Hi, I've got a job for you. Our converting customers get paper rolls lying flat on pallets, and two people wrestle each one round until its core is level and push it onto a machine shaft. I want one person to do that with an air-powered, hand-guided manipulator arm on its own floor column. We'd build about 40 a year, to order.

The rolls weigh up to 70 kg, are 850 to 930 mm across and up to 160 mm wide, and have a 76 mm core. The shaft goes in from one side, so the core has to stay free. The arm must pick up rolls whose top face is anywhere from 250 mm to 1.4 m off the floor, turn them a quarter turn, and offer the core up to shafts from 0.7 to 1.6 m high. It has to do that 3 m out from the column's centre and swing through at least 270 degrees. The ceiling is at 4 m. Nobody should have to hold the handle higher than 1.7 m. Keep the whole arm under 600 kg so a small truck can place it.

The halls are dry but full of paper dust, so I don't want anything electric on it. You get shop air at 5.5 to 6.9 bar through a G1/2 connection, and four M20 floor anchors on a 390 mm square. If the air fails or a hose bursts, the roll stays where it is. The operator must not be able to let go of a roll that's still hanging, and there has to be a stop control within reach of the hands.

---

**What the roll asks of the arm**

A 70 kg roll weighs 687 N. That is modest, but it hangs 3 m out and has to be turned over. The roll must not swing while a shaft enters its core, so a rope hoist is out: it can't resist the off-centre weight of a tilted roll. The arm has to be rigid in tilt and free in the horizontal plane.

Estimated masses are 82 kg for the drop tube, handle and gripper, and 29 kg for the housing above them. With the roll, 181 kg hangs at the tip. With the arm straight out, the whole jib puts an estimated 8.6 kN m on the column's head.

**Reaching 3 m under a 4 m ceiling**

The layout is a boom on the column, a second swivel at its nose, and a lifting parallelogram below that. The lengths in line are 1785 + 90 + 1500 + 160 = 3535 mm with the lift arm level. At 30° up or down it is 3334 mm.

A lift arm on top of the boom would need its pivot at about 3.1 m, and its raised end with the hose would pass 4.1 m. A column 0.2 m lower would bring that under the ceiling, but the drop tube would still be half a metre longer and would sway more. Hung below the boom, with its pivot at 2380 mm, the raised arm tops out near 3.45 m. The second swivel stops at 150° each way, because an arm folded right back would hit the boom when raised.

The boom is 150 x 6 square tube. An I-section bends as well but twists easily, and the lift arm swung sideways twists the boom with about 3.7 kN m. In the closed tube that is 3.7e6/(2 x 144² x 6) = 15 MPa. Bending gives about 70 MPa where the spindle's key holes thin the roof.

The column is 175 x 6. The hand hole near its top is the weak section, at about 70 MPa. Stiffness matters more: the head leans 8.6e6 x 2405/(210 000 x 1.77e7) = 5.6 mm per metre, which drops the tool by some 20 mm.

**A lift that weighs the same all the way up**

The parallelogram keeps the drop tube upright. The stout 110 x 4 link is the lower one. The hanging weight pulls on the 35 mm tube above it.

The load asks about 3040 N m of the lift. One 125 mm piston on a 200 mm lever gives 12 272 x 0.55 x 0.2 = 1350 N m, less than half. A lever of 450 mm would put the cylinder's foot at 1.93 m, at head height. So the cylinder is bought with three pistons on one rod: 35 208 mm² x 0.55 MPa = 19.4 kN, or 3870 N m.

The lever falls from 200 to about 173 mm at both ends of travel, almost as the load's own lever does. The cylinder therefore works at about 79% everywhere, and one pressure balances the arm at any height: 2.85 bar empty and 4.3 bar with a full roll.

At balance the cylinder pushes 15.2 kN, 165 mm below the main link's axis. Even if the link took that whole couple, it would see 2.5e6/55 600 = 45 MPa.

**Holding the rim and leaving the core free**

An expanding mandrel would fill the core, and suction cups don't suit dusty paper. So two curved fingers grip the rim. The jaws close to 840 mm and open to 970 mm, which leaves 18 mm a side round a 930 mm roll. Each finger swings about 4° on its pin, so it seats itself on a roll that lies slightly aside.

One 63.5 mm cylinder pulls the jaws together with 2966 x 0.55 = 1630 N. A disc and two links keep them centred. The disc's edge stays 6 mm clear of the core, and a shaft may stand about 80 mm through. The cylinder lies over the roll's diameter, so it doesn't skew the jaws. It does tip them: 2045 N x 130 mm = 265 N m at 6.9 bar, which calls for long size 25 ball blocks rated at 570 N m.

**The quarter turn**

With a 160 mm roll upright, its centre stands 249 mm from the tilt pin: 687 x 0.249 = 171 N m, and about 205 N m with the gripper. A crank on the beam gives the 80 mm tilt cylinder a lever of 59 mm with the roll flat and 101 mm with it upright, where it is needed. That yields 258 N m after friction at 5.5 bar.

**Swivels, brakes and stops**

Each swivel has two opposed tapered rollers. On the main one the cups' shoulders are 160 mm apart, so a bearing carries at most 8.6/0.16 = 54 kN, against a static rating of about 220 kN. The main spindle is one piece of 42CrMo4 with its head, so no weld in the spindle carries the jib. Eight M16 screws on a 120 mm circle see up to 4 x 8600/(8 x 0.12) = 36 kN each and are tightened to 100 kN.

Spring-closed, air-opened calipers park all three swivels. Urethane buffers end their travel.

**Air that stays where it is**

The lift valves sit on a drilled block screwed to the cylinder, so no hose carries the pressure that holds the load. Pilot-operated check valves in the grip cylinder's ports keep the jaws shut, and others in the tilt cylinder's ports, each with a throttle, hold the tilt. A closed-centre valve on the drop tube would leave the roll hanging on a hose: if that burst, an upright roll would sink back to flat. The tilt valve's centre vents the hoses instead, so that no trapped pilot air holds the checks open. The stop button vents the run line. Everything then locks until start is pressed.

Release is barred until lift pressure has stayed below 2.95 bar for a second. Supply air rises through a rotary union and the hollow main spindle. Farther out, hoses pass the joints in loops.

**A handle that stays at hand**

The tool travels 1.5 m, too far for a fixed handle. The handle slides on a rail and locks in 60 mm steps over 600 mm. A 90 N gas spring carries its weight.

**Making 40 a year**

At this volume patterns and dies don't pay. Links are S355 tube and laser-cut plate, welded, then drilled or reamed in line, and painted with the fits masked. Housings are turned from hollow bar. Pins are 42CrMo4, hardened and ground, and most run in PTFE-lined bushes. The valve block, knuckles and control boxes are milled aluminium. Bearings, guides, cylinders, brakes and valves are bought.

**Assembly and service**

The column is anchored and levelled first. The swivels are built on the bench, then the boom, lift arm, stem, gripper and handle follow in turn. Jacking screws and shims set the second swivel plumb. Each swivel has a grease nipple. With the roll set down and the supply locked off, a bleed valve lowers the arm and empties the lift cylinder.

**Check against the brief**

The model that follows still lacks two changes that are named below. Each guards against a falling roll, so the design may not be released until both are in.

- Payload 70 kg: met for lift and tilt at 5.5 bar. Grip is to be tested: it needs friction of 0.21, and I assume 0.42 on dusty paper. An upright 160 mm roll also hangs 48 mm outside the pads' middle.
- Rolls 850 to 930 mm, core free: met.
- Top face at 250 mm to 1.4 m: met, about 100 mm to 1.6 m.
- Shafts at 0.7 to 1.6 m: met, up to 1.85 m; the floor limits the low end.
- Reach 3 m: met, 3.33 m to the drop tube at both ends of the lift, and 3.08 m to an upright roll turned towards the column.
- Swing 270°: met, 300°.
- Ceiling 4 m: met, about 3.45 m.
- Handle below 1.7 m: met, 1.52 m with the arm at its top. At its lowest the bar is at 0.62 m, and the operator stoops.
- Mass 600 kg: met on estimates of 465 to 510 kg; weigh the first one.
- Floor and air connections, no electrics, stop control: met. An anchor sees about 8.6/0.55 = 16 kN, so each floor needs checking.
- Roll stays if the air fails: met for lift and tilt by trapped air, with no mechanical lock, so leakage over a long outage is to be tested. Missed for grip: a leaking cylinder would let the roll fall, so its rod needs a spring-closed lock that holds 2045 N and opens with either grip line. Its room beside the crank, and how far it may yield before the pads lose their press, have to be worked out; whether it keeps the pads pressed has to be tested too.
- Roll stays if a hose bursts: met for lift, grip and tilt. An upright roll asks 205/0.101 = 2030 N of the tilt cylinder, or 4.0 bar on its 5027 mm². A check valve shuts that in at the port, and opens only under pressure in the other port's line.
- No release while hanging: missed in three cases, otherwise to be tested. A roll under about 5 kg adds less than 0.1 bar and isn't sensed. While a lowered handle rests on something, it can bear 150 N of the load, and then a roll under about 20 kg isn't sensed. At the arm's lower stop a roll less than about 100 mm wide still hangs just off the floor, and there the lift pressure can be bled below 2.95 bar. Release must also pass a valve that feels the roll's own weight in the jaws, flat or upright, and stays shut while the roll hangs there. How light a roll it can feel has to be worked out and tested, and it adds some weight to the gripper.

Starting a loaded arm by hand may take about 60 N, which is also to be tested. A lowered handle that lands on something rides up with roughly 150 N.

design.py (build123d, millimetres) builds the pieces and their assembly, and ends with product, the parts list, where each made piece names the folder of its shop programs. Its other words: bodies: what moves as one, the first standing still; joins: how the copies of a body hold; joints: a tree, each at 0 in the pose drawn; stops: copies that meet at the end of a range; loops: pins that close a linkage; cables: drawn only; order: each copy with the way it comes from, and how far; show: about six seconds of the product at work; stands: false if it is held, hung or bolted down; mounted: what a wall, door or bench holds; prop: only held or worked on; in_place: wound, tied or threaded where it sits; carries: the load of its use; yearly: how many are made in a year; spec: the ratings, loads, sizes and flows of such a product; drives: what moves each axis; tools: tool points with their payload. Part 1 of 6:

FILE: design.py
"""Air-balanced column manipulator with a tilting rim gripper for paper rolls."""

import math

from build123d import *


# ---------------------------------------------------------------- pose, in degrees
BASE_ANGLE = 39
BOOM_ANGLE = 165
FOLD_ANGLE = 126.5
DIP_ANGLE = 11
TOOL_ANGLE = 46.8
LIFT_SWING = 30  # each way from level
TILT_SWING = 90

# ---------------------------------------------------------------- holes and fits
CLEAR = {4: 4.5, 5: 5.5, 6: 6.6, 8: 9, 10: 11, 12: 13.5, 16: 17.5, 20: 22}
PITCH = {4: 0.7, 5: 0.8, 6: 1, 8: 1.25, 10: 1.5, 12: 1.75, 16: 2, 20: 2.5}
SINK = 2.24  # ISO 10642 head across, in screw diameters
CUT_PLAY = 0.8  # on a spigot in a laser-cut hole
PIN_PLAY = 0.04
UNDERCUT_W, UNDERCUT_DEPTH, UNDERCUT_R = 4, 0.6, 0.8
END_PLAY = 0.5  # a side, between welded lugs
LEAD_IN = 1
SHORT_RUN_OUT = 2  # pitches drilled under the thread of a hole that stays blind in a plate
DOWEL_D, DOWEL_LENGTH = 8, 16
WASHER_M10, WASHER_M12, WASHER_M24, KEEPER_M12 = (10.5, 20, 2), (13, 24, 2.5), (25, 44, 4), (13, 37, 3)
G18, G14, G12 = (9.7, 0.907, 8), (13, 1.337, 11), (21, 1.814, 14)  # pipe threads: across, pitch, depth

# ---------------------------------------------------------------- column
BASE_SIZE, BASE_T, BASE_CLIP = 510, 25, 50
ANCHOR_PITCH, ANCHOR_WASHER_T, LEVELLER_R, DRAIN_D = 390, 3, 190, 40
COLUMN_W, COLUMN_WALL, COLUMN_R, COLUMN_TOP = 175, 6, 24, 2430
HAND_HOLE_D, HAND_HOLE_Z, HAND_NOTCH_W, HAND_NOTCH_TOP, HAND_SCREW_PITCH = 104, 2350, 64, 2412, 96
UNION_D, UNION_PITCH, UNION_HOLE, UNION_LENGTH = *G12[:2], 21.5, 26  # bulkhead union opposite the hand hole
FILTER_Y, FILTER_Z = 38, 1400  # on the far face
GUSSET_T, GUSSET_H, GUSSET_FOOT, GUSSET_TIP = 12, 615, 130, 22
FLANGE_D, FLANGE_T, FLANGE_PCD, FLANGE_BOLTS = 330, 25, 280, 8
COLUMN_CORNER = (COLUMN_W / 2 - COLUMN_R) * math.sqrt(2) + COLUMN_R
PEDESTAL_Z = COLUMN_TOP + 2 * FLANGE_T

# ---------------------------------------------------------------- bearings: bore, outside, width, cup width; seals: shaft, outside, width
BEARING_32017, BEARING_32013 = (85, 130, 29, 22), (65, 100, 23, 17.5)
SEAL_100, SEAL_80 = (100, 120, 12), (80, 110, 10)
NUT_M85, NUT_M65 = (85, 110, 16), (65, 85, 12)
SPINDLE_PITCH, SPINDLE_THREAD, RELIEF_W, RELIEF_DEPTH = 2, 20, 4, 1.5
SEAL_GAP, HOUSING_TAP = 4, 15
CUP_FIT, SEAT_FILLET = 0.035, 1.5  # the load goes round the cups, so they are tight, N7; it turns with the cones, which are a push fit
NIPPLE_D, NIPPLE_TAP, MAIN_NIPPLE_Z, MIDDLE_NIPPLE_Z, END_NIPPLE_Z, END_NIPPLE_ANGLE = 6, 8, 140, 110, 128, 120  # between each pair of bearings

# ---------------------------------------------------------------- main swivel; heights from the top of the pedestal's flange
MAIN_D, MAIN_H, MAIN_BORE, MAIN_SPIGOT, MAIN_SPIGOT_H = 155, 254, 118, 147, 33
MAIN_BEARING_GAP = 160  # between the cups' shoulders; the lower cup stands 43 above the flange's weld
MAIN_UPPER = MAIN_H - BEARING_32017[2]
MAIN_LOWER = MAIN_UPPER - MAIN_BEARING_GAP
DISC_T, MAIN_DISC_R, DISC_RIB_SIZE, DISC_RIB_ANGLE = 6, 155, (40, 45, 8), 170
DISC_PIN_D, DISC_PIN_LENGTH, DISC_PINS = 6, 16, 3  # they take the stop's torque
SEAL_CAP_H, SEAL_CAP_PILOT, SEAL_CAP_BORE, CAGE_ROOM_D, SEAL_CAP_PCD, SEAL_CAP_SCREWS = 16, 10, 105, 126, 143, 6
MAIN_SPINDLE_BORE, MAIN_SPINDLE_SPIGOT, MAIN_SPINDLE_PILOT, PIPE_TAP = 19.2, 70, 8, 18
MAIN_HEAD_H, MAIN_HEAD_FILLET, MAIN_HEAD_PCD, MAIN_HEAD_TAP, HEAD_SCREW_ROOM = 38, 8, 120, 24, 27
COVER_T, COVER_PCD, COVER_TAP, COVER_HOLE = 3, 139, 10, 46  # under the housing
ROTARY_D, ROTARY_NECK, ROTARY_SHAFT, ROTARY_LENGTH, ROTARY_MOUTH, STUD_H = 40, 12, 20, 66, 78, 12  # rotary union
TURN_FLANGE_D, TURN_FLANGE_PCD, TURN_FLANGE_Z, TONGUE_X, TONGUE_W = 320, 260, 2808, 190, 112
STOP_IN, STOP_OUT, STOP_W, STOP_H, STOP_CLIP, STOP_APRON, STOP_SCREW_XS = 71, 14, 52, 44, 12, 1, (-51, -19)  # x outward from the disc's rim
HORN_X, HORN_H, HORN_TAP = -35, 42, 22  # the block's inner part, which the buffers meet
STOP_ANGLE, MAIN_GAP = 229, 30  # the boom stops so many degrees short of the block
BUMPER_LUG_SIZE, BUMPER_R, BUMPER_DROP, BUMPER_D, BUMPER_H, BUMPER_STUD = (42, 63, 25), 100, 43, 40, 25, 12

# ---------------------------------------------------------------- boom
BOOM_W, BOOM_WALL, BOOM_R, BOOM_TAIL, BOOM_NOSE, BOOM_REACH = 150, 6, 12, 84, 1845, 1785
BOOM_Z = TURN_FLANGE_Z + 2 * FLANGE_T
BOOM_CAP_T, BOOM_CAP_INSET = 5, 3
BOOM_HOSE_D, BOOM_HOSE_X = 25, 190
BOOM_WELL_D, BOOM_KEY_D = 50, 18  # over the spindle's fitting, and over each of its screws for the key
ROOT_COVER_SIZE = (120, 120, 3)  # over a hand hole like the column's
NOSE_PLATE_T, NOSE_PLATE_BACK, NOSE_PLATE_TAP = 25, 260, 17

# ---------------------------------------------------------------- air calipers; x outward from the disc's rim
CALIPER_IN, CALIPER_OUT, CALIPER_W, CALIPER_H, CALIPER_SLOT, CALIPER_CLIP = 26, 24, 64, 36, 8, 14
CALIPER_EAR_X, CALIPER_EAR_PITCH, CALIPER_EAR_R, CALIPER_PORT = 14, 82, 10, (31, 18, 0)
SPACER_D, SHORT_SPACER = 14, 36

# ---------------------------------------------------------------- stops of the hanging swivels: a steel post with a urethane buffer meets a block
STOP_POST_D, STOP_POST_SINK_D, STOP_POST_SINK, SHORT_POST = 30, 20, 13, 41
BUFFER_D, BUFFER_H = 44, 30
MIDDLE_POST_D, MIDDLE_POST_H, MIDDLE_POST_SPIGOT, MIDDLE_POST_OUT, MIDDLE_BUFFER_D = 26, 32, 22, 10, 75
MIDDLE_POST_R, END_POST_R, POST_EAR_W = 107, 67, 52
STOP_FINGER_X, STOP_FINGER_TIP, STOP_FINGER_W, STOP_FINGER_T, STOP_FINGER_R, STOP_FINGER_Z = 58, 108, 32, 25, 5, -16
STOP_LUG_SIZE, STOP_LUG_R = (26, 20, 25), 61

# ---------------------------------------------------------------- middle swivel; heights from the housing's lower end
MIDDLE_D, MIDDLE_H, MIDDLE_SPIGOT, MIDDLE_SPIGOT_H, SWIVEL_BORE = 135, 173, 125, 25, 90
MIDDLE_FLANGE_W, MIDDLE_FLANGE_T, MIDDLE_FLANGE_R, MIDDLE_BOLT_PITCH = 170, 15, 16, 136
PLUMB_SCREWS, PLUMB_SCREW_LENGTH, PLUMB_SHIM = (140, 92), 16, (30, 30, 1)  # the screws jack the axis plumb, and are backed off once the shims are in
MIDDLE_Z = BOOM_Z - NOSE_PLATE_T - PLUMB_SHIM[2] - MIDDLE_FLANGE_T - MIDDLE_H
SWIVEL_LOWER = SEAL_80[2] + SEAL_GAP + BEARING_32013[2]
MIDDLE_UPPER = 150
MIDDLE_DISC_R = 98
COLLAR_D, COLLAR_H, COLLAR_GAP, COLLAR_SPIGOT = 110, 12, 8, 50
TAIL_T, TAIL_D, TAIL_W = 12, 124, 108
TAIL_Z = MIDDLE_Z - COLLAR_GAP - COLLAR_H
MIDDLE_DISC_Z = TAIL_Z + SHORT_SPACER + CALIPER_H / 2
POST_W, POST_FOOT, CAP_T = 80, 2145, 4
POST_WALL, POST_R = 8, 12  # hot-finished tube EN 10210
POST_HOSE_D, POST_HOSE_Z = 30, 2575  # the trunk's way through it

# ---------------------------------------------------------------- parallelogram
LINK_LENGTH, PIVOT_OFFSET, PIVOT_Z, LEVEL_RISE, RAM_DROP = 1500, 50, 2380, 175, 200
PIVOT_X = POST_W / 2 + PIVOT_OFFSET
LINK_W, LINK_WALL, LINK_R, LINK_SETBACK = 110, 4, 8, 52
LUG_T, MAIN_LUG_R, MAIN_LUG_HALF, ROOT_LUG_LAP = 12, 32, 42, 62
CHEEK_R, CHEEK_LENGTH = 42, 170
MAIN_PIN_D, MAIN_PIN_HEAD, PIN_HEAD_H, PIN_CAP_T, PIN_TAP = 25, 44, 5, 8, 20
KEY_D, KEY_LENGTH, KEY_AT = 4, 12, 17.5  # a spring pin through the head keeps a pin from turning in its cheeks
BUSH_D, BUSH_FLANGE_D, BUSH_FLANGE_T, BUSH_LENGTH, SHIM_T = 28, 35, 1.5, 11.5, 1  # ISO 3547 bush, DIN 988 shim
MAIN_PIN_LENGTH = LINK_W + 2 * LUG_T
CLEVIS_PIN_D, CLEVIS_PIN_HEAD, CLEVIS_R, EYE_T, EYE_BORE = 20, 30, 24, 25, 23
CLEVIS_GAP, CLEVIS_SHIM_D = EYE_T + 2 * (SHIM_T + END_PLAY), 28  # a shim a side, left out where plate as rolled, weld pull and paint take its room
CLEVIS_PIN_LENGTH = CLEVIS_GAP + 2 * LUG_T
KEEPER_D, KEEPER_T = 30, 2.5  # ISO 7093 M10
ROD_END_20, ROD_END_12 = (20, 25, 18, 25, 78, 45), (12, 16, 12, 16, 54, 33)  # bore, head's radius and width, ball's width, length, thread
ROD_END_PITCH, JAM_NUT_H = 1.5, 10
LEVEL_D, LEVEL_WALL, PLUG_X, PLUG_HEAD, PLUG_SPIGOT = 35, 4, 50, 35, 12
RAM_X, RAM_Z, RAM_LUG_BACK, RAM_LUG_FRONT = 1070, 165, 45, 65
LINK_PAD_SIZE = (220, 84, 10)

# ---------------------------------------------------------------- tie-rod cylinders; the tilt cylinder has the lengths, rod and screw pattern of ISO 21287
LIFT_BORE, LIFT_TUBE, LIFT_HEAD_W, LIFT_HEAD_T, LIFT_TIE_PITCH, LIFT_TIE_D, LIFT_ROD_D = 125, 131, 140, 45, 110, 12, 32
LIFT_STAGES, LIFT_PISTON_T, LIFT_BAFFLE_T, LIFT_BACK_T = 3, 28, 22, 12  # three pistons on one rod
LIFT_FEED_D, LIFT_FEED_RELIEF, LIFT_ROD_TAP = 12, (44, 12), 35  # the hollow rod feeds the second and third
TILT_BORE, TILT_TUBE, TILT_HEAD_W, TILT_HEAD_T, TILT_TIE_PITCH, TILT_TIE_D, TILT_ROD_D = 80, 86, 96, 21, 72, 10, 20
TILT_PISTON_T, TILT_ROD_OUT, TILT_BACK_T, TILT_LUG_H, TILT_LUG_R, TILT_LUG_HALF = 12, 10, 10, 30, 19, 18  # the lugs' welds end short of the screws' heads
TILT_EYE_R, TILT_EYE_HALF, TILT_EYE_TAP, TILT_STUD = 20, 13, 18, 30
TIE_ROD_THREAD = 10

# ---------------------------------------------------------------- end swivel; heights from the housing's lower end
END_PLATE_W, END_PLATE_T, END_PLATE_LOW, END_PLATE_HIGH, END_PLATE_CLIP = 170, 10, -100, 206, 24
END_BOLT_Y, END_BOLT_ZS, END_DOWEL_ZS = 68, (-60, 170), (70, 100)
END_X, END_DROP = 160, 74  # the housing's axis and lower end, from the main link's tip
END_D, END_WAIST_D, END_STEPS, END_H, END_UPPER = 156, 122, (53, 89, 191, 221), 252, 205
SADDLE_T, SADDLE_W, SADDLE_LENGTH, SADDLE_ZS = 10, 84, 42, (95, 150)
LID_H, LID_PILOT, LID_RECESS_D, LID_RECESS, END_SCREW_PCD = 22, 4, 90, 12, 132
BRACKET_T, BRACKET_BACK, BRACKET_W, BRACKET_SCREW_ANGLE = 8, 40, 108, 28
END_DISC_R, CARRIER_D, CARRIER_T, CARRIER_PCD, END_DISC_BORE = 120, 150, 8, 122, 90
HEAD_D, HEAD_H, HEAD_GAP, HEAD_SPIGOT_H = 85, 18, 12, 16

END_Z = 2020
END_DISC_Z = END_Z - BRACKET_T - SHORT_SPACER - CALIPER_H / 2
DROP_W, DROP_WALL, DROP_R, DROP_FOOT = 60, 4, 8, 1195
DROP_TOP = END_Z - HEAD_GAP - HEAD_H
TOOL_FLANGE_W, TOOL_FLANGE_T, TOOL_FLANGE_R, TOOL_BOLT_PITCH, TOOL_DOWEL_X, VENT_D = 112, 12, 10, 86, 45, 24
STEM_W, STEM_WALL, STEM_R, STEM_FOOT = 50, 4, 6, 792
STEM_REGULATOR_Z = 1000  # on the far face
STEM_TOP = DROP_FOOT - 2 * TOOL_FLANGE_T
DROP_VALVE_ZS, DROP_VALVE_X, DROP_TEE_Z = (1530, 1395), -6, 1320
TILT_Z, STEM_LUG_R, STEM_LUG_HALF, STEM_LUG_LENGTH = 732, 25, 15, 120
CRANK_X, CRANK_Z = 72, 100  # the crank pin, forward and up from the tilt pin: its lever is longer with the roll upright than flat
CRANK_T, CRANK_R, CRANK_HUB_R = 10, 21, 32
HANGER_Y, HANGER_Z, HANGER_R = 110, 1143, 21
TILT_SHIMS = 2  # a side; they are left out as the plate's thickness asks
CRANK_GAP = STEM_W + 2 * (LUG_T + BUSH_FLANGE_T + TILT_SHIMS * SHIM_T + END_PLAY)
TILT_PIN_LENGTH = CRANK_GAP + 2 * CRANK_T
CRANK_SPACER_D = 28

# ---------------------------------------------------------------- gripper
BEAM_W, BEAM_WALL, BEAM_R, BEAM_HALF, BEAM_Z = 60, 5, 8, 517, 626
BEAM_END_T, BEAM_END_DROP = 8, 28
SEAT_SIZE, SEAT_SCREWS = (116, 104, 8), (34, 80)
SEAT_TOP = BEAM_Z + BEAM_W + 2 * SEAT_SIZE[2]
HUB_SIZE, HUB_TAP = (90, 66, 25), 18.5
# Profile rails: width, height, screw, height of its seat. Their blocks: length, width, height over the rail's foot, hole pitches, depth of thread.
RAIL_25, BLOCK_25 = (23, 22, 6, 13), (104.6, 48, 36, (50, 35), 9)  # the long block: 570 N m static in pitch, against 270 at the grip's peak
RAIL_20, BLOCK_20 = (20, 17.5, 5, 9), (77.5, 44, 30, (36, 32), 7)
RAIL_PITCH, BLOCK_GAP, BLOCK_END, JAW_RAIL, JAW_RAIL_HOLES = 60, 5, 13, 220, 4
JAW_RAIL_X = BEAM_HALF - JAW_RAIL / 2 - 1
ROLL_D, ROLL_T, ROLL_CORE, ROLL_TOP, ROLL_Y = 870, 80, 76, 563, 80
RATED_ROLL_T = 160  # the width of a roll of 70 kg
JAW_X, JAW_SHUT, JAW_OPEN = 410, 15, 50  # each jaw's travel from the roll's rim, for rolls of 850 to 930
JAW_T, JAW_OUTLINE, JAW_PIN_X = 12, ((-60, -32), (-2, -58), (88, -58), (88, 108), (-18, 108), (-34, 30), (-60, 0)), -48
JAW_Z = BEAM_Z - BLOCK_25[2] - JAW_T
JAW_PIVOT_X, JAW_BOSS_D, JAW_BOSS_H = 470, 45, 70  # each finger swings on a pin, and seats itself on the rim
PAD_T, PAD_H, FINGER_T, FINGER_H, FINGER_ANGLE = 4, 52, 6, 67, 33
LIP_T, LIP_W, LIP_SETBACK, LIP_LEAD_IN = 10, 16, 1.5, 8  # under each finger, behind the pad's face
FINGER_PLAY = 2 * END_PLAY  # over each finger, which hangs on its pin's head: room for its ribs as welded
FINGER_TOP = JAW_Z - FINGER_PLAY - WASHER_M24[2] - BUSH_FLANGE_T
RIB_R, RIB_TIP, RIB_SPAN = 24, (-32, 110), 56  # two level ribs carry the bushes
SWING_PIN_AT, SWING_PIN_LENGTH, SWING_HOLE_D = (-13, 45), 30, 15  # a pin in a wide hole limits the swing
GRIP_Z, TAB_X, TAB_R, TAB_HALF = 660, 422, 21, 25  # the tabs stand edgewise to the cylinder's pull
CENTRE_Y, CENTRE_D, CENTRE_T, CENTRE_ARM, CENTRE_BUSH, CENTRE_FLANGE_T, CENTRE_PIN = -16, 104, 20, 43, 16, 2, 12  # off the beam's middle, clear of the roll's core
CENTRE_SHOULDER = CENTRE_FLANGE_T + CENTRE_T + WASHER_M12[2] + END_PLAY
TIE_W, TIE_T, TIE_PIN = 20, 5, 8
REST_X, REST_SIZE, REST_SCREWS, BACK_SCREW_Z = 280, (50, 105, 12), 26, 652  # on the beam's back
FEELER_X, FEELER_SIZE, FEELER_TOP, FEELER_SCREWS = -120, (24, 72, 16), 20, 22
GRIP_BORE, GRIP_TUBE, GRIP_HEAD_T, GRIP_PISTON_T, GRIP_ROD_D, GRIP_NECK, GRIP_ROD_OUT, GRIP_CRIMP = 63.5, 67, 32, 86, 16, 15, 20, 4
EXTENSION_D, STUD_LENGTH, GRIP_NUT_H = 18, 16, 6

# ---------------------------------------------------------------- handle
ARM_W, ARM_WALL, ARM_R, ARM_Z, HANDLE_X, ARM_LENGTH = 40, 4, 6, 1042, -212, 324
ARM_PLATE_SIZE, ARM_PLATE_BOLTS = (124, 90, 8), (92, 60)
ARM_VALVE_Y, MAST_TEE_Y, MAST_TEE_Z = -262, 8, 955
MAST_LOW, MAST_TOP, MAST_ACCESS_D, MAST_CAP_T, MAST_CAP_TAP = 850, 1696, 14.5, 20, 8
SPRING_D, SPRING_LENGTH, SPRING_ROD_D, SPRING_ROD_LENGTH, SPRING_STUD, SPRING_TAP = 22, 728, 8, 860, 10, 12  # a gas spring in the mast carries the handle
SPRING_ARM_T, SPRING_ARM_Z, SPRING_ARM_HEEL, SPRING_ARM_TOE, SPRING_ARM_SCREW_ZS, SPRING_ARM_TAP = 15, 785, 36, 16, (794, 812), 12
MAST_Y = -ARM_LENGTH - 2 * ARM_PLATE_SIZE[2] - ARM_W / 2
BLOCK_PLATE_W, BLOCK_PLATE_T, BLOCK_PLATE_H, BLOCK_ZS, BLOCK_PLATE_SCREW_ZS = 50, 10, 215, (890, 985), (868, 938)
BLOCK_LENGTH, _, GUIDE_H, BLOCK_HOLES, _ = BLOCK_20
BAR_W, BAR_T, BAR_LOW, BAR_TOP, BAR_RAIL, BAR_RAIL_HOLES = 36, 10, 775, 1684, 800, 13
BLOCK_Y = MAST_Y - ARM_W / 2 - BLOCK_PLATE_T
BAR_Y = BLOCK_Y - GUIDE_H
BAR_RAIL_Z = BLOCK_ZS[0] - BLOCK_LENGTH / 2 + BAR_RAIL / 2
BAR_STOP_SIZE, BAR_STOP_SCREWS, BAR_PAD_T = (34, 20, 12), 18, 4
HANDLE_TRAVEL = BAR_RAIL - BLOCK_LENGTH - (BLOCK_ZS[1] - BLOCK_ZS[0])
PLUNGER_Z, PLUNGER_LUG_T, PLUNGER_LUG_R, PLUNGER_D, PLUNGER_PITCH, PLUNGER_PIN, PLUNGER_STROKE = 1044, 12, 14, 12, 1.5, 6, 6
PLUNGER_SEAT = (BLOCK_PLATE_W - BAR_W) / 2 + PLUNGER_LUG_T
INDEX_D, INDEX_DEPTH, INDEX_HOLES = 6.5, 7, 11  # in the slide bar's far edge
RAMP_D, RAMP_ANGLE, RAMP_DEPTH, RAMP_BORE = 6.2, 35, 5.5, 8  # each hole's lower side slopes, so that a handle which lands pushes the pin out
NECK_W, NECK_WALL, NECK_R, NECK_LENGTH, HANDLEBAR_Z = 28, 2, 4, 110, 1082
NECK_END_T, BAR_CLAMP_W, BAR_CLAMP_H, BAR_CLAMP_LENGTH, BAR_CLAMP_SCREWS, BAR_CLAMP_SLIT = 10, 36, 52, 36, 38, 2
HANDLEBAR_Y = BAR_Y - BAR_T - NECK_LENGTH - NECK_END_T - BAR_CLAMP_LENGTH / 2
HANDLEBAR_D, HANDLEBAR_HALF = 20, 128
KNUCKLE_W, KNUCKLE_T, KNUCKLE_BACK, KNUCKLE_CREST, KNUCKLE_FRONT, KNUCKLE_SOCKET = 38, 32, 22, 10, 48, 26
CROSS_PIN_D, CROSS_PIN_AT, GRIP_SCREW_X, KNUCKLE_SCREW_XS, KNUCKLE_TAP, SOCKET_SPARE = 6, 10, 35, (17, 40), 8, 1
GRIP_SPLAY, GRIP_DIP, GRIP_CORE_D, GRIP_D, GRIP_LENGTH, GRIP_END = 23, 20, 14, 26, 172, 4
BOX_SIZE, BOX_WALL, BOX_R, BOX_BOSS, BOX_FILLET, BOX_SCREWS, BOX_X, BOX_Z = (144, 62, 46), 4, 6, 17, 6, (130, 48), 72, -69  # 25 of finger room under the grip
BOX_LID_T, BOX_TAP, BUTTONS, BUTTON_PITCH, BUTTON_D, BUTTON_STEM, BOX_HOSE_D, LEAD_D = 5, 10, 4, 28, 12, 24, 20, 16
PANEL_SIZE, PANEL_X, PANEL_Z = (100, 96, 5), -34, 884
PANEL_TAB_SIZE, PANEL_TAB_AT, PANEL_CONTROLS = (56, 92), (58, 52), ((71, 26), (71, 80))  # the brake switch and the start button

# ---------------------------------------------------------------- valves and hoses
VALVE_SIZE, VALVE_SCREWS, TEE_SIZE, TEE_SCREWS, NOZZLE = (32, 66, 25), 44, (24, 48, 21), 32, 12
VALVE_INS, VALVE_PILOTS = ([(-VALVE_SIZE[0] / 2 - NOZZLE, y, VALVE_SIZE[2] / 2) for y in (at, -at)] for at in (9, 26))
VALVE_OUTS = ((23, -12, VALVE_SIZE[2] / 2), (10, -12, 37))
TEE_INS, TEE_OUT = [(-TEE_SIZE[0] / 2 - NOZZLE, y, TEE_SIZE[2] / 2) for y in (9, -9)], (14, 0, 31)
THROTTLE_PORT, HOLDER_TAP, HOLDER_PILOT = (26, 0, 13), (20, 0, 27), (0, 0, 38)
HOLDER_RELEASE = (-14, 0, 27)
FEELER_PORTS = [(x, FEELER_TOP + 10, FEELER_SIZE[2] / 2) for x in (-6, 6)]
TERMINAL_SIZE = (26, 56, 26)
TERMINAL_PORTS = [(side * (TERMINAL_SIZE[0] / 2 + NOZZLE), y, TERMINAL_SIZE[2] / 2) for side, y in ((-1, 11), (-1, -11), (1, 0))]
TRUNK_D, SLEEVE_D, CLIP_BASE, CLIP_RISE, CLIP_TIE_X = 22, 32, (26, 12, 2), 5, -10
BOOM_CLIP_XS, BOOM_CLIP_Y, LINK_CLIP_XS, LINK_CLIP_Y, DROP_CLIP_ZS, DROP_CLIP_Y, ARM_CLIP_Y = (460, 1060, 1560), 20, (600, 1160), 32, (1700, 1300), -12, -165
REGULATOR_W, REGULATOR_SCREWS, FILTER_W, FILTER_SCREWS, FILTER_INLET = 42, 30, 56, 42, 78
KNOB_AT, KNOB_STEM_D, KNOB_STEM = 32, 8, 12
LINE_TUBE_D, LINE_FITTING_D, LINE_X, LINE_COCK_Z, LINE_COCK_LENGTH, LINE_ELBOW_Z, LINE_ELBOW_LEG = 8, 16, 42, 938, 46, 1072, 22  # in the grip valve's feed, beside the stem
SLEEVE_TIES = (-396, -337, 1124, (-15, -3, 6)), (-534, -389, 1436, (1, -1, 5))  # on the sleeve's loop: place and heading

# ---------------------------------------------------------------- valve block on the lift cylinder's cap; x from its port toward the rod, y down
VALVE_BLOCK_REAR, VALVE_BLOCK_FRONT, VALVE_BLOCK_W, VALVE_BLOCK_T, VALVE_BLOCK_SCREWS, LIFT_CAP_TAP = -22, 158, 96, 36, (26, 80), 16
GALLERY_D, PILOT_Y, CYLINDER_Y, FEED_Y, GALLERY_RUN_ON = 11.8, -26, 0, 26, 6  # the feed is two galleries in line: supply from the rear, the regulator's outlet from the front
CYLINDER_WAY_D, CYLINDER_WAY_DEPTH, WAY_D, PILOT_WAY_D, O_RING, O_RING_RECESS = 18, 25, 10, 4, (24, 2.5), 2
BALANCE_X, LIFT_REGULATOR_X, BLOCKER_X, REGULATOR_WAYS = 38, 86, 134, 26
PLATE_VALVE_SIZE, LIFT_REGULATOR_W, PLATE_VALVE_SCREWS, PLATE_VALVE_TAP = (32, 96, 30), 56, 80, 12
BALANCE_PILOTS, BLOCKER_PILOT = [(-PLATE_VALVE_SIZE[0] / 2 - NOZZLE, y, 20) for y in (20, -20)], (-NOZZLE, -28, 38)
PORT_VALVE_D, PORT_VALVE_LENGTH, PORT_HEXAGON, SENSING_MOUTHS = 20, 30, (19, 8), ((5, 0), (-5, 0))
RESERVOIR_D, RESERVOIR_LENGTH, RESERVOIR_NECK = 40, 100, 12
BLEED_BUTTON_D, BLEED_BUTTON_H = 9, 6


# ---------------------------------------------------------------- sizes that follow
def sin(angle):
    return math.sin(math.radians(angle))


def cos(angle):
    return math.cos(math.radians(angle))


def ring(count, diameter, start=0):
    return [(diameter / 2 * cos(start + 360 * k / count), diameter / 2 * sin(start + 360 * k / count)) for k in range(count)]


def grid(dx, dy, x=0, y=0):
    return [(x + a * dx / 2, y + b * dy / 2) for a, b in ((1, 1), (-1, 1), (-1, -1), (1, -1))]


def row(count, pitch):
    return [pitch * (k - (count - 1) / 2) for k in range(count)]


def ram_span(rise):
    """From the lift cylinder's rear pin to its rod's pin, with the link at that angle."""
    return RAM_X * cos(rise) + RAM_Z * sin(rise), RAM_X * sin(rise) - RAM_Z * cos(rise) + RAM_DROP


def caliper_ears(disc_r):
    return [(disc_r + CALIPER_EAR_X, y) for y in row(2, CALIPER_EAR_PITCH)]


def stop_gap(post_r, block_w, buffer_d):
    """Degrees between a stop post and its block when the buffer touches."""
    return math.degrees(math.asin((block_w + buffer_d) / 2 / post_r))


RAM_SHUT, RAM_NOW, RAM_OPEN = (math.hypot(*ram_span(rise)) for rise in (-LIFT_SWING, -DIP_ANGLE, LIFT_SWING))
RAM_DIP = -math.degrees(math.atan2(*ram_span(-DIP_ANGLE)[::-1]))
LIFT_STROKE = RAM_OPEN - RAM_SHUT
LIFT_STAGE = LIFT_STROKE + LIFT_PISTON_T + LIFT_BAFFLE_T
LIFT_BARREL = LIFT_STAGES * LIFT_STAGE - LIFT_BAFFLE_T
LIFT_BAFFLES = [k * LIFT_STAGE - LIFT_BAFFLE_T for k in range(1, LIFT_STAGES)]
LIFT_CAP_AT = PIVOT_OFFSET + LIFT_BACK_T
LIFT_ROD_END = RAM_SHUT - LIFT_CAP_AT - LIFT_HEAD_T - PLUG_X
TILT_SHUT, TILT_OPEN = (math.hypot(HANGER_Y - x, HANGER_Z - TILT_Z - z) for x, z in ((CRANK_X, CRANK_Z), (CRANK_Z, -CRANK_X)))
TILT_STROKE = TILT_OPEN - TILT_SHUT
TILT_BARREL = TILT_STROKE + TILT_PISTON_T
TILT_CAP_AT = TILT_LUG_H + TILT_BACK_T
TILT_ROD_END = TILT_BARREL + TILT_HEAD_T + TILT_ROD_OUT
TILT_EYE_LENGTH = TILT_SHUT - TILT_CAP_AT - TILT_HEAD_T - TILT_ROD_END
GRIP_STROKE = 2 * (JAW_SHUT + JAW_OPEN)
GRIP_BARREL = GRIP_STROKE + GRIP_PISTON_T
GRIP_EYE_X = ROD_END_12[4] - STUD_LENGTH
GRIP_REAR = TAB_X - GRIP_EYE_X
GRIP_ROD_END = GRIP_NECK + 2 * GRIP_HEAD_T + GRIP_BARREL + GRIP_ROD_OUT + 2 * JAW_SHUT
EXTENSION_LENGTH = 2 * GRIP_REAR - GRIP_ROD_END
CENTRE_PIN_X = (JAW_SHUT - JAW_OPEN) / 2
CENTRE_PIN_Y = math.sqrt(CENTRE_ARM**2 - CENTRE_PIN_X**2)
TIE_LENGTH = math.hypot(JAW_X + JAW_PIN_X - CENTRE_PIN_X, CENTRE_PIN_Y)
TIE_ANGLE = -math.degrees(math.asin(CENTRE_PIN_Y / TIE_LENGTH))
MAIN_DISC_Z = PEDESTAL_Z + MAIN_H + DISC_T / 2
LONG_SPACER = TURN_FLANGE_Z + FLANGE_T - MAIN_DISC_Z - CALIPER_H / 2
MAIN_NECK = TURN_FLANGE_Z - PEDESTAL_Z
MAIN_SPINDLE_LOW, MAIN_SPINDLE_HIGH = MAIN_LOWER - BEARING_32017[2] - SPINDLE_THREAD, MAIN_NECK + FLANGE_T + MAIN_SPINDLE_PILOT
FINGER_R = ROLL_D / 2 + PAD_T
LIP_R = ROLL_D / 2 + LIP_SETBACK
FINGER_SWING = 2 * math.degrees(math.asin((SWING_HOLE_D - DOWEL_D) / 4 / math.hypot(*SWING_PIN_AT)))
JAW_PIN_Z = FINGER_TOP - RIB_SPAN - BUSH_FLANGE_T
JAW_PIN_LENGTH = JAW_Z + JAW_T + JAW_BOSS_H - JAW_PIN_Z
SPRING_ARM_X = MAST_Y - BAR_Y

# ---------------------------------------------------------------- hole patterns
FLANGE_HOLES = ring(FLANGE_BOLTS, FLANGE_PCD, 22.5)
TURN_FLANGE_HOLES = ring(FLANGE_BOLTS, TURN_FLANGE_PCD, 22.5)
SEAL_CAP_HOLES = ring(SEAL_CAP_SCREWS, SEAL_CAP_PCD)
DISC_PIN_HOLES = ring(DISC_PINS, SEAL_CAP_PCD, 30)
MAIN_HEAD_HOLES = ring(FLANGE_BOLTS, MAIN_HEAD_PCD, 22.5)
COVER_HOLES = ring(4, COVER_PCD, 45)
MIDDLE_HOLES = grid(MIDDLE_BOLT_PITCH, MIDDLE_BOLT_PITCH)
END_BOLT_HOLES = [(y, z) for z in END_BOLT_ZS for y in (END_BOLT_Y, -END_BOLT_Y)]
END_DOWEL_HOLES = list(zip((END_BOLT_Y, -END_BOLT_Y), END_DOWEL_ZS))
LID_HOLES = ring(4, END_SCREW_PCD, 45)
BRACKET_HOLES = [(END_SCREW_PCD / 2 * cos(a), END_SCREW_PCD / 2 * sin(a)) for a in row(2, 2 * BRACKET_SCREW_ANGLE)]
CARRIER_HOLES = ring(4, CARRIER_PCD)
PLUMB_HOLES = grid(*PLUMB_SCREWS)
STOP_HOLES = [hole for x in STOP_SCREW_XS for hole in ring(1, 2 * (MAIN_DISC_R + x), STOP_ANGLE - BASE_ANGLE)]
FILTER_HOLES = [FILTER_Y + y for y in row(2, FILTER_SCREWS)]
TOOL_HOLES = grid(TOOL_BOLT_PITCH, TOOL_BOLT_PITCH)
TOOL_DOWEL_HOLES = ring(2, 2 * TOOL_DOWEL_X)
DROP_BACK_HOLES = [z + dz for z in DROP_VALVE_ZS for dz in row(2, VALVE_SCREWS)]
DROP_VALVE_HOLES = DROP_BACK_HOLES + [DROP_TEE_Z + dz for dz in row(2, TEE_SCREWS)]
ROOT_COVER_HOLES = grid(HAND_SCREW_PITCH, HAND_SCREW_PITCH)
VALVE_BLOCK_HOLES = grid(*VALVE_BLOCK_SCREWS)
PLATE_VALVE_HOLES = [(x, y) for x in (BALANCE_X, LIFT_REGULATOR_X, BLOCKER_X) for y in row(2, PLATE_VALVE_SCREWS)]
REGULATOR_INLET_X, REGULATOR_OUTLET_X = (LIFT_REGULATOR_X + x for x in row(2, REGULATOR_WAYS))
VALVE_WAYS = [(BALANCE_X, CYLINDER_Y), (BALANCE_X, FEED_Y), (REGULATOR_INLET_X, FEED_Y), (REGULATOR_OUTLET_X, FEED_Y), *[(BLOCKER_X, y) for y in (FEED_Y, CYLINDER_Y, PILOT_Y)]]
PILOT_WAY = (LIFT_REGULATOR_X, PILOT_Y)
JAW_RAIL_XS = [side * (JAW_RAIL_X + x) for side in (1, -1) for x in row(JAW_RAIL_HOLES, RAIL_PITCH)]
JAW_PIVOT = (JAW_PIVOT_X - JAW_X, ROLL_Y)
SWING_PIN = (JAW_PIVOT[0] + SWING_PIN_AT[0], ROLL_Y - SWING_PIN_AT[1])
SWING_HOLES = [(SWING_PIN_AT[0], side * SWING_PIN_AT[1]) for side in (1, -1)]  # one serves the right jaw, the other the left
REST_HOLES = [(x, BACK_SCREW_Z - ROLL_TOP - REST_SIZE[1] / 2) for x in row(2, REST_SCREWS)]
BAR_RAIL_ZS = [BAR_RAIL_Z + z for z in row(BAR_RAIL_HOLES, RAIL_PITCH)]
BAR_STOP_ZS = [BAR_RAIL_Z + z for z in row(2, BAR_RAIL + 2 * BAR_PAD_T + BAR_STOP_SIZE[1])]
BLOCK_PLATE_HOLES = [hole for z in BLOCK_ZS for hole in grid(*BLOCK_HOLES[::-1], y=z)]
BOX_HOLES = grid(*BOX_SCREWS)
BOX_LID_HOLES = [*grid(*BOX_SCREWS, BOX_X, BOX_Z), *[(x, 0) for x in KNUCKLE_SCREW_XS]]
INWARD = (-sin(GRIP_SPLAY), -cos(GRIP_SPLAY), 0)
CROSS_PIN = (CROSS_PIN_AT * INWARD[0], CROSS_PIN_AT * INWARD[1])
PANEL_REGULATOR, PANEL_TERMINAL = (-20, 24), (30, -19)
INDEX_ZS = [PLUNGER_Z + k * RAIL_PITCH for k in range(INDEX_HOLES)]
BAR_CLIP_ZS = [BAR_RAIL_Z + k * RAIL_PITCH for k in (3.5, 1.5)]
PANEL_HOLES = [(PANEL_REGULATOR[0] + x, PANEL_REGULATOR[1]) for x in row(2, REGULATOR_SCREWS)] + [(PANEL_TERMINAL[0], PANEL_TERMINAL[1] + y) for y in row(2, VALVE_SCREWS)]


# ---------------------------------------------------------------- shapes that many pieces share
ON_XY = (Align.CENTER, Align.CENTER, Align.MIN)
X, Y, Z = (1, 0, 0), (0, 1, 0), (0, 0, 1)
NX, NY, NZ = (-1, 0, 0), (0, -1, 0), (0, 0, -1)


def facing(x, y, z, normal, along=None):
    """A place whose z points along normal."""
    return Plane((x, y, z), x_dir=along or (X if abs(normal[0]) < 0.9 else Y), z_dir=normal).location


def cut_holes(places, diameter, depth, z=0):
    """Holes from height z upward; a negative depth goes down."""
    with Locations(*[(x, y, z + min(depth, 0)) for x, y in places]):
        Cylinder(diameter / 2, abs(depth), align=ON_XY, mode=Mode.SUBTRACT)


def cut_bores(places, diameter, depth):
    """Holes that go into the faces at these places."""
    with Locations(*places):
        Cylinder(diameter / 2, depth, align=(Align.CENTER, Align.CENTER, Align.MAX), mode=Mode.SUBTRACT)


def tap_hole_depth(size, thread, run_out=3):
    return thread + run_out * PITCH[size]


def cut_tapped(places, size, thread, run_out=3):
    """Blind tapped holes, drilled so many pitches deeper than their thread."""
    cut_bores(places, size, thread)
    cut_bores(places, size - PITCH[size], tap_hole_depth(size, thread, run_out))


def cut_nipple_hole(place, wall):
    cut_bores([place], NIPPLE_D, NIPPLE_TAP)
    cut_bores([place], NIPPLE_D - PITCH[NIPPLE_D], wall + 1)


def round_shoulder(part, z, radius):
    """Fillets the inside corner of a turned piece's shoulder at that height."""
    fillet(part.edges().filter_by(GeomType.CIRCLE).filter_by_position(Axis.Z, z - 0.1, z + 0.1).sort_by(SortBy.RADIUS)[0], radius)


def cut_sunk(places, size, top):
    """Countersunk screw holes from the face at height top."""
    with Locations(*[(x, y, top) for x, y in places]):
        CounterSinkHole(CLEAR[size] / 2, SINK * size / 2, counter_sink_angle=90)


def section(outside, bore=None):
    """Half the section of a turned piece, from two lists of (radius, z) that both rise in z."""
    bore = bore or [(0, outside[0][1]), (0, outside[-1][1])]
    return Face(Wire.make_polygon([(r, 0, z) for r, z in outside + bore[::-1]]))


def stepped(z, *steps, lead=LEAD_IN, bore=False):
    """The (radius, z) outline of steps (diameter, z at its end) from z up, with a lead-in on each edge that stands out."""
    out, points = -1 if bore else 1, []
    for k, (d, end) in enumerate(steps):
        before = k == 0 or out * (d - steps[k - 1][0]) > 2.2 * lead
        after = k == len(steps) - 1 or out * (d - steps[k + 1][0]) > 2.2 * lead
        points += [(d / 2 - out * lead, z), (d / 2, z + lead)] if before else [(d / 2, z)]
        points += [(d / 2, end - lead), (d / 2 - out * lead, end)] if after else [(d / 2, end)]
        z = end
    return points


def eye_outline(radius, *corners):
    """A lug: an eye about the origin, and straight edges from it through the corners, anticlockwise."""
    def touch(corner, turn):
        angle = math.atan2(corner[1], corner[0]) + turn * math.acos(radius / math.hypot(*corner))
        return radius * math.cos(angle), radius * math.sin(angle)

    first, last = touch(corners[0], -1), touch(corners[-1], 1)
    crown = (Vector(corners[0]) + Vector(corners[-1])).normalized() * -radius
    return Face(Wire([*Wire.make_polygon([first, *corners, last], close=False).edges(), Edge.make_three_point_arc(last, crown, first)]))


def lug(radius, length, half, thickness, bore, keyed=False):
    """A lug whose foot lies at x = -length."""
    with BuildPart() as part:
        extrude(eye_outline(radius, (-length, half), (-length, -half)), thickness, dir=Z)
        cut_holes([(0, 0)], bore, thickness)
        if keyed:
            cut_holes([(-KEY_AT, 0)], KEY_D, thickness)
    return part.part


def square_tube(width, wall, radius, start, end):
    """Square hollow section along z."""
    with BuildPart() as part:
        with BuildSketch(Plane.XY.offset(start)):
            RectangleRounded(width, width, radius)
            RectangleRounded(width - 2 * wall, width - 2 * wall, radius - wall, mode=Mode.SUBTRACT)
        extrude(amount=end - start)
    return part.part


def plate(width, height, thickness, radius, *holes):
    """A rounded rectangle with holes, each kind as (places, diameter)."""
    with BuildPart() as part:
        with BuildSketch():
            RectangleRounded(width, height, radius)
        extrude(amount=thickness)
        for places, diameter in holes:
            cut_holes(places, diameter, thickness)
    return part.part


def disc(diameter, bore, thickness, *holes):
    """A ring of plate with holes, each kind as (places, diameter)."""
    with BuildPart() as part:
        with BuildSketch():
            Circle(diameter / 2)
            Circle(bore / 2, mode=Mode.SUBTRACT)
        extrude(amount=thickness)
        for places, hole in holes:
            cut_holes(places, hole, thickness)
    return part.part


def turned(outside, bore=None):
    with BuildPart() as part:
        revolve(section(outside, bore), Axis.Z)
    return part.part


# ---------------------------------------------------------------- column
def make_base_plate():
    with BuildPart() as part:
        with BuildSketch() as outline:
            Rectangle(BASE_SIZE, BASE_SIZE)
            chamfer(outline.vertices(), BASE_CLIP)
            fillet(outline.vertices(), 20)
            Circle(DRAIN_D / 2, mode=Mode.SUBTRACT)
        extrude(amount=BASE_T)
        cut_holes(grid(ANCHOR_PITCH, ANCHOR_PITCH), CLEAR[20], BASE_T)
        cut_holes(ring(4, 2 * LEVELLER_R), 16, BASE_T)
    return part.part


def hand_hole():
    """The opening under the flange, in the column's -x face: across it, and height."""
    with BuildSketch() as outline:
        with Locations((0, HAND_HOLE_Z)):
            Circle(HAND_HOLE_D / 2)
        with Locations((0, (HAND_HOLE_Z + HAND_NOTCH_TOP) / 2)):
            RectangleRounded(HAND_NOTCH_W, HAND_NOTCH_TOP - HAND_HOLE_Z, 10)
    return outline.sketch


def make_column():
    opening = Plane.YZ.offset(-COLUMN_W / 2) * hand_hole()
    with BuildPart() as part:
        add(square_tube(COLUMN_W, COLUMN_WALL, COLUMN_R, BASE_T, COLUMN_TOP))
        extrude(opening, COLUMN_WALL, dir=X, mode=Mode.SUBTRACT)
        cut_bores([facing(-COLUMN_W / 2, y, z, NX) for y, z in grid(HAND_SCREW_PITCH, HAND_SCREW_PITCH, y=HAND_HOLE_Z)], 8, COLUMN_WALL)
        cut_bores([facing(COLUMN_W / 2, 0, HAND_HOLE_Z, X)], UNION_HOLE, COLUMN_WALL)
        cut_bores([facing(COLUMN_W / 2, y, FILTER_Z, X) for y in FILTER_HOLES], 4, COLUMN_WALL)
    return part.part


def make_gusset():
    with BuildPart() as part:
        with BuildSketch():
            Polygon((12, 0), (GUSSET_FOOT, 0), (GUSSET_FOOT, 15), (GUSSET_TIP, GUSSET_H), (0, GUSSET_H), (0, 12), align=None)
        extrude(amount=GUSSET_T)
    return part.part


def make_column_flange():
    return disc(FLANGE_D, MAIN_SPIGOT + CUT_PLAY, FLANGE_T, (FLANGE_HOLES, 16))


# ---------------------------------------------------------------- main swivel
MAIN_NIPPLE, MIDDLE_NIPPLE = facing(MAIN_D / 2, 0, MAIN_NIPPLE_Z, X), facing(0, -MIDDLE_D / 2, MIDDLE_NIPPLE_Z, NY)
END_NIPPLE = Rot(0, 0, END_NIPPLE_ANGLE) * facing(END_WAIST_D / 2, 0, END_NIPPLE_Z, X)


def make_pedestal_flange():
    return disc(FLANGE_D, MAIN_SPIGOT + CUT_PLAY, FLANGE_T, (FLANGE_HOLES, CLEAR[16]))


def main_housing_outline():
    seat = BEARING_32017[1] - CUP_FIT
    return (stepped(-MAIN_SPIGOT_H, (MAIN_SPIGOT, 0), (MAIN_D, MAIN_H)),
            stepped(-MAIN_SPIGOT_H, (BEARING_32017[1] + 1, MAIN_LOWER - BEARING_32017[3]), (seat, MAIN_LOWER), (MAIN_BORE, MAIN_UPPER), (seat, MAIN_H), bore=True))


def make_main_housing():
    with BuildPart() as part:
        revolve(section(*main_housing_outline()), Axis.Z)
        cut_tapped([facing(x, y, MAIN_H, Z) for x, y in SEAL_CAP_HOLES], 6, HOUSING_TAP)
        cut_holes(DISC_PIN_HOLES, DISC_PIN_D, -HOUSING_TAP, MAIN_H)
        cut_tapped([facing(x, y, -MAIN_SPIGOT_H, NZ) for x, y in COVER_HOLES], 4, COVER_TAP)
        cut_nipple_hole(MAIN_NIPPLE, (MAIN_D - MAIN_BORE) / 2)
    return part.part


def make_grease_cover():
    return disc(MAIN_SPIGOT - 1, COVER_HOLE, COVER_T, (COVER_HOLES, CLEAR[4]))


def make_main_disc():
    return disc(2 * MAIN_DISC_R, BEARING_32017[1] + CUT_PLAY, DISC_T, (SEAL_CAP_HOLES, CLEAR[6]), (DISC_PIN_HOLES, DISC_PIN_D), (STOP_HOLES, CLEAR[12]))

def hanging_plate(width, height, thickness, radius, *holes):
    """Its upper edge, which is welded, lies on y = 0; the lower corners are rounded. Each kind of hole is (places, diameter)."""
    with BuildPart() as part:
        with BuildSketch() as outline:
            Rectangle(width, height, align=(Align.CENTER, Align.MAX))
            fillet(outline.vertices().group_by(Axis.Y)[0], radius)
        extrude(amount=thickness)
        for places, diameter in holes:
            cut_holes(places, diameter, thickness)
    return part.part


def make_disc_rib():
    return hanging_plate(*DISC_RIB_SIZE, 4)


def seal_cap_outline():
    return (stepped(-SEAL_CAP_PILOT, (BEARING_32017[1] - 0.1, 0), (MAIN_D, SEAL_CAP_H), lead=0.5),
            stepped(-SEAL_CAP_PILOT, (CAGE_ROOM_D, 0), (SEAL_100[1], SEAL_100[2] + 1), (SEAL_CAP_BORE, SEAL_CAP_H), lead=0.5, bore=True))


def make_seal_cap():
    with BuildPart() as part:
        revolve(section(*seal_cap_outline()), Axis.Z)
        cut_holes(SEAL_CAP_HOLES, CLEAR[6], SEAL_CAP_H)
    return part.part


def main_spindle_outline():
    seat, nut_face, low, high = BEARING_32017[0], MAIN_SPINDLE_LOW + SPINDLE_THREAD, MAIN_SPINDLE_LOW, MAIN_SPINDLE_HIGH
    steps = (seat, nut_face), (seat - 2 * RELIEF_DEPTH, nut_face + RELIEF_W), (seat, MAIN_H), (SEAL_100[0], MAIN_NECK - MAIN_HEAD_H), (MAIN_D, MAIN_NECK), (MAIN_SPINDLE_SPIGOT, high)
    return stepped(low, *steps, lead=RELIEF_DEPTH), stepped(low, (G12[0], low + PIPE_TAP), (MAIN_SPINDLE_BORE, high - PIPE_TAP), (G12[0], high), bore=True)


def make_main_spindle():
    """One piece with its head, so that no weld carries the jib's 8.6 kN m; the air passes through it."""
    with BuildPart() as part:
        revolve(section(*main_spindle_outline()), Axis.Z)
        round_shoulder(part, MAIN_H, SEAT_FILLET)
        round_shoulder(part, MAIN_NECK - MAIN_HEAD_H, MAIN_HEAD_FILLET)
        cut_tapped([facing(x, y, MAIN_NECK, Z) for x, y in MAIN_HEAD_HOLES], 16, MAIN_HEAD_TAP)
    return part.part


def make_spindle_flange():
    return disc(TURN_FLANGE_D, MAIN_SPINDLE_SPIGOT + CUT_PLAY, FLANGE_T, (TURN_FLANGE_HOLES + MAIN_HEAD_HOLES, CLEAR[16]))


def make_bumper_lug():
    return hanging_plate(*BUMPER_LUG_SIZE, 10, ([(0, -BUMPER_DROP)], 10))


def stop_block_outline():
    """Its flanks lie flat on the bumpers."""
    reach = BUMPER_LUG_SIZE[2] / 2 + BUMPER_H
    tip, heel = ((MAIN_DISC_R - STOP_IN) * sin(MAIN_GAP) - reach) / cos(MAIN_GAP), (STOP_W / 2 * cos(MAIN_GAP) + reach) / sin(MAIN_GAP) - MAIN_DISC_R
    side = [(STOP_OUT, STOP_W / 2 - STOP_CLIP), (STOP_OUT - STOP_CLIP, STOP_W / 2), (heel, STOP_W / 2), (-STOP_IN, tip)]
    return Wire.make_polygon(side + [(x, -y) for x, y in side[::-1]])


def make_stop_block():
    """Screwed down on the disc, with an apron over its rim and a horn inside the brake's track."""
    seat = DISC_T / 2
    with BuildPart() as part:
        extrude(Pos(0, 0, -STOP_H / 2) * Face(stop_block_outline()), STOP_H / 2 + seat + HORN_H, dir=Z)
        with Locations((STOP_APRON, 0, seat)):
            Box(2 * STOP_IN, STOP_W, STOP_H, align=(Align.MAX, Align.CENTER, Align.MAX), mode=Mode.SUBTRACT)
        with Locations((HORN_X, 0, STOP_H / 2)):
            Box(2 * STOP_IN, STOP_W, STOP_H, align=(Align.MIN, Align.CENTER, Align.MIN), mode=Mode.SUBTRACT)
        cut_tapped([facing(STOP_SCREW_XS[0], 0, seat, NZ)], 12, HORN_TAP)
        cut_holes([(STOP_SCREW_XS[1], 0)], 12, STOP_H / 2)
    return part.part


def stop_post_outline(length):
    """Counterbored for an M12 screw."""
    seat = length - STOP_POST_SINK
    return stepped(0, (STOP_POST_D, length), lead=0.5), [(CLEAR[12] / 2, 0), (CLEAR[12] / 2, seat), (STOP_POST_SINK_D / 2, seat), (STOP_POST_SINK_D / 2, length)]


def make_short_stop_post():
    return turned(*stop_post_outline(SHORT_POST))


def middle_stop_post_outline():
    return stepped(-TAIL_T - MIDDLE_POST_OUT, (MIDDLE_POST_SPIGOT, 0), (MIDDLE_POST_D, MIDDLE_POST_H), lead=0.5)


def make_middle_stop_post():
    """Its spigot passes through the tail plate, and is welded under it."""
    return turned(middle_stop_post_outline())


def spacer_outline(length, outside=SPACER_D, bore=8.5):
    return stepped(0, (outside, length), lead=0.4), [(bore / 2, 0), (bore / 2, length)]


def make_long_spacer():
    return turned(*spacer_outline(LONG_SPACER))


def make_short_spacer():
    return turned(*spacer_outline(SHORT_SPACER))


# ---------------------------------------------------------------- boom
def make_boom_flange():
    with BuildPart() as part:
        with BuildSketch():
            Circle(TURN_FLANGE_D / 2)
            RectangleRounded(TONGUE_X, TONGUE_W, 12, align=(Align.MIN, Align.CENTER))
            Circle((MAIN_SPINDLE_SPIGOT + CUT_PLAY) / 2, mode=Mode.SUBTRACT)
        extrude(amount=FLANGE_T)
        cut_holes(TURN_FLANGE_HOLES, 16, FLANGE_T)
        cut_holes(MAIN_HEAD_HOLES, HEAD_SCREW_ROOM, FLANGE_T)
        cut_holes(caliper_ears(MAIN_DISC_R), 8, FLANGE_T)
    return part.part


def boom_root_holes():
    """The well over the spindle's fitting, and a key's way through floor and roof to each of the spindle's screws."""
    return [facing(0, -BOOM_W / 2, 0, NY)], [facing(x, side * BOOM_W / 2, z, (0, side, 0)) for side in (1, -1) for z, x in MAIN_HEAD_HOLES]


def make_boom():
    """Along z; y is up, and +x the near side."""
    well, key_ways = boom_root_holes()
    with BuildPart() as part:
        add(square_tube(BOOM_W, BOOM_WALL, BOOM_R, -BOOM_TAIL, BOOM_NOSE + 1))
        split(bisect_by=Plane((0, -BOOM_W / 2, BOOM_NOSE), z_dir=(0, 1, 1)), keep=Keep.BOTTOM)
        cut_bores(well, BOOM_WELL_D, BOOM_WALL)
        cut_bores(key_ways, BOOM_KEY_D, BOOM_WALL + 1)
        cut_bores([facing(-BOOM_W / 2, 0, BOOM_HOSE_X, NX)], BOOM_HOSE_D, BOOM_WALL)
        cut_bores([facing(BOOM_CLIP_Y, BOOM_W / 2, z, Y) for z in BOOM_CLIP_XS], 4, BOOM_WALL)
    return part.part


def make_root_cap():
    """Through its hand hole the supply hose is plugged in, released and led to its grommet."""
    return plate(BOOM_W - 2 * BOOM_CAP_INSET, BOOM_W - 2 * BOOM_CAP_INSET, BOOM_CAP_T, BOOM_R - BOOM_CAP_INSET, ([(0, 0)], HAND_HOLE_D), (ROOT_COVER_HOLES, 5))


def make_root_cover():
    return plate(*ROOT_COVER_SIZE, BOOM_R, (ROOT_COVER_HOLES, CLEAR[5]))


def make_nose_cap():
    return plate(BOOM_W - 2 * BOOM_CAP_INSET, round((BOOM_W - 2 * BOOM_CAP_INSET) / cos(45)), BOOM_CAP_T, BOOM_R - BOOM_CAP_INSET)


def make_nose_plate():
    with BuildPart() as part:
        with BuildSketch():
            with Locations((MIDDLE_FLANGE_W / 2, 0)):
                RectangleRounded(NOSE_PLATE_BACK + MIDDLE_FLANGE_W / 2, MIDDLE_FLANGE_W, MIDDLE_FLANGE_R, align=(Align.MAX, Align.CENTER))
            Circle((MIDDLE_SPIGOT + CUT_PLAY) / 2, mode=Mode.SUBTRACT)
        extrude(amount=NOSE_PLATE_T)
        cut_tapped([facing(x, y, 0, NZ) for x, y in MIDDLE_HOLES], 12, NOSE_PLATE_TAP, SHORT_RUN_OUT)
    return part.part


# ---------------------------------------------------------------- middle swivel
def swivel_bore(upper, top):
    """Seal seat, two cup seats and the room for the lock nut; both hanging swivels share it."""
    seat = BEARING_32013[1] - CUP_FIT
    return stepped(0, (SEAL_80[1], SEAL_80[2]), (seat, SWIVEL_LOWER), (SWIVEL_BORE, upper), (seat, top), bore=True)


def swivel_spindle(upper):
    """The steps from the seal's land to the thread's end."""
    seat, nut_face = BEARING_32013[0], upper + BEARING_32013[2]
    return (SEAL_80[0], SEAL_80[2] + SEAL_GAP), (seat, nut_face - RELIEF_W), (seat - 2 * RELIEF_DEPTH, nut_face), (seat, nut_face + SPINDLE_THREAD)


def hanging_spindle(outline):
    with BuildPart() as part:
        revolve(section(outline), Axis.Z)
        round_shoulder(part, SEAL_80[2] + SEAL_GAP, SEAT_FILLET)
    return part.part


def middle_housing_outline():
    top = MIDDLE_H + MIDDLE_SPIGOT_H
    return stepped(0, (MIDDLE_D, MIDDLE_H), (MIDDLE_SPIGOT, top)), swivel_bore(MIDDLE_UPPER, top)


def make_middle_housing():
    with BuildPart() as part:
        revolve(section(*middle_housing_outline()), Axis.Z)
        cut_nipple_hole(MIDDLE_NIPPLE, (MIDDLE_D - SWIVEL_BORE) / 2)
    return part.part


def make_middle_flange():
    return plate(MIDDLE_FLANGE_W, MIDDLE_FLANGE_W, MIDDLE_FLANGE_T, MIDDLE_FLANGE_R, ([(0, 0)], MIDDLE_SPIGOT + CUT_PLAY), (MIDDLE_HOLES, CLEAR[12]), (PLUMB_HOLES, 12))


def make_middle_disc():
    return disc(2 * MIDDLE_DISC_R, MIDDLE_D + CUT_PLAY / 2, DISC_T)


def make_stop_finger():
    with BuildPart() as part:
        with BuildSketch() as outline:
            with Locations((STOP_FINGER_X, 0)):
                Rectangle(STOP_FINGER_TIP - STOP_FINGER_X, STOP_FINGER_W, align=(Align.MIN, Align.CENTER))
            with Locations(Rot(0, 0, 180)):
                Circle(MIDDLE_D / 2, mode=Mode.SUBTRACT)
            fillet(outline.vertices().group_by(Axis.X)[-1], STOP_FINGER_R)
        extrude(amount=STOP_FINGER_T)
    return part.part
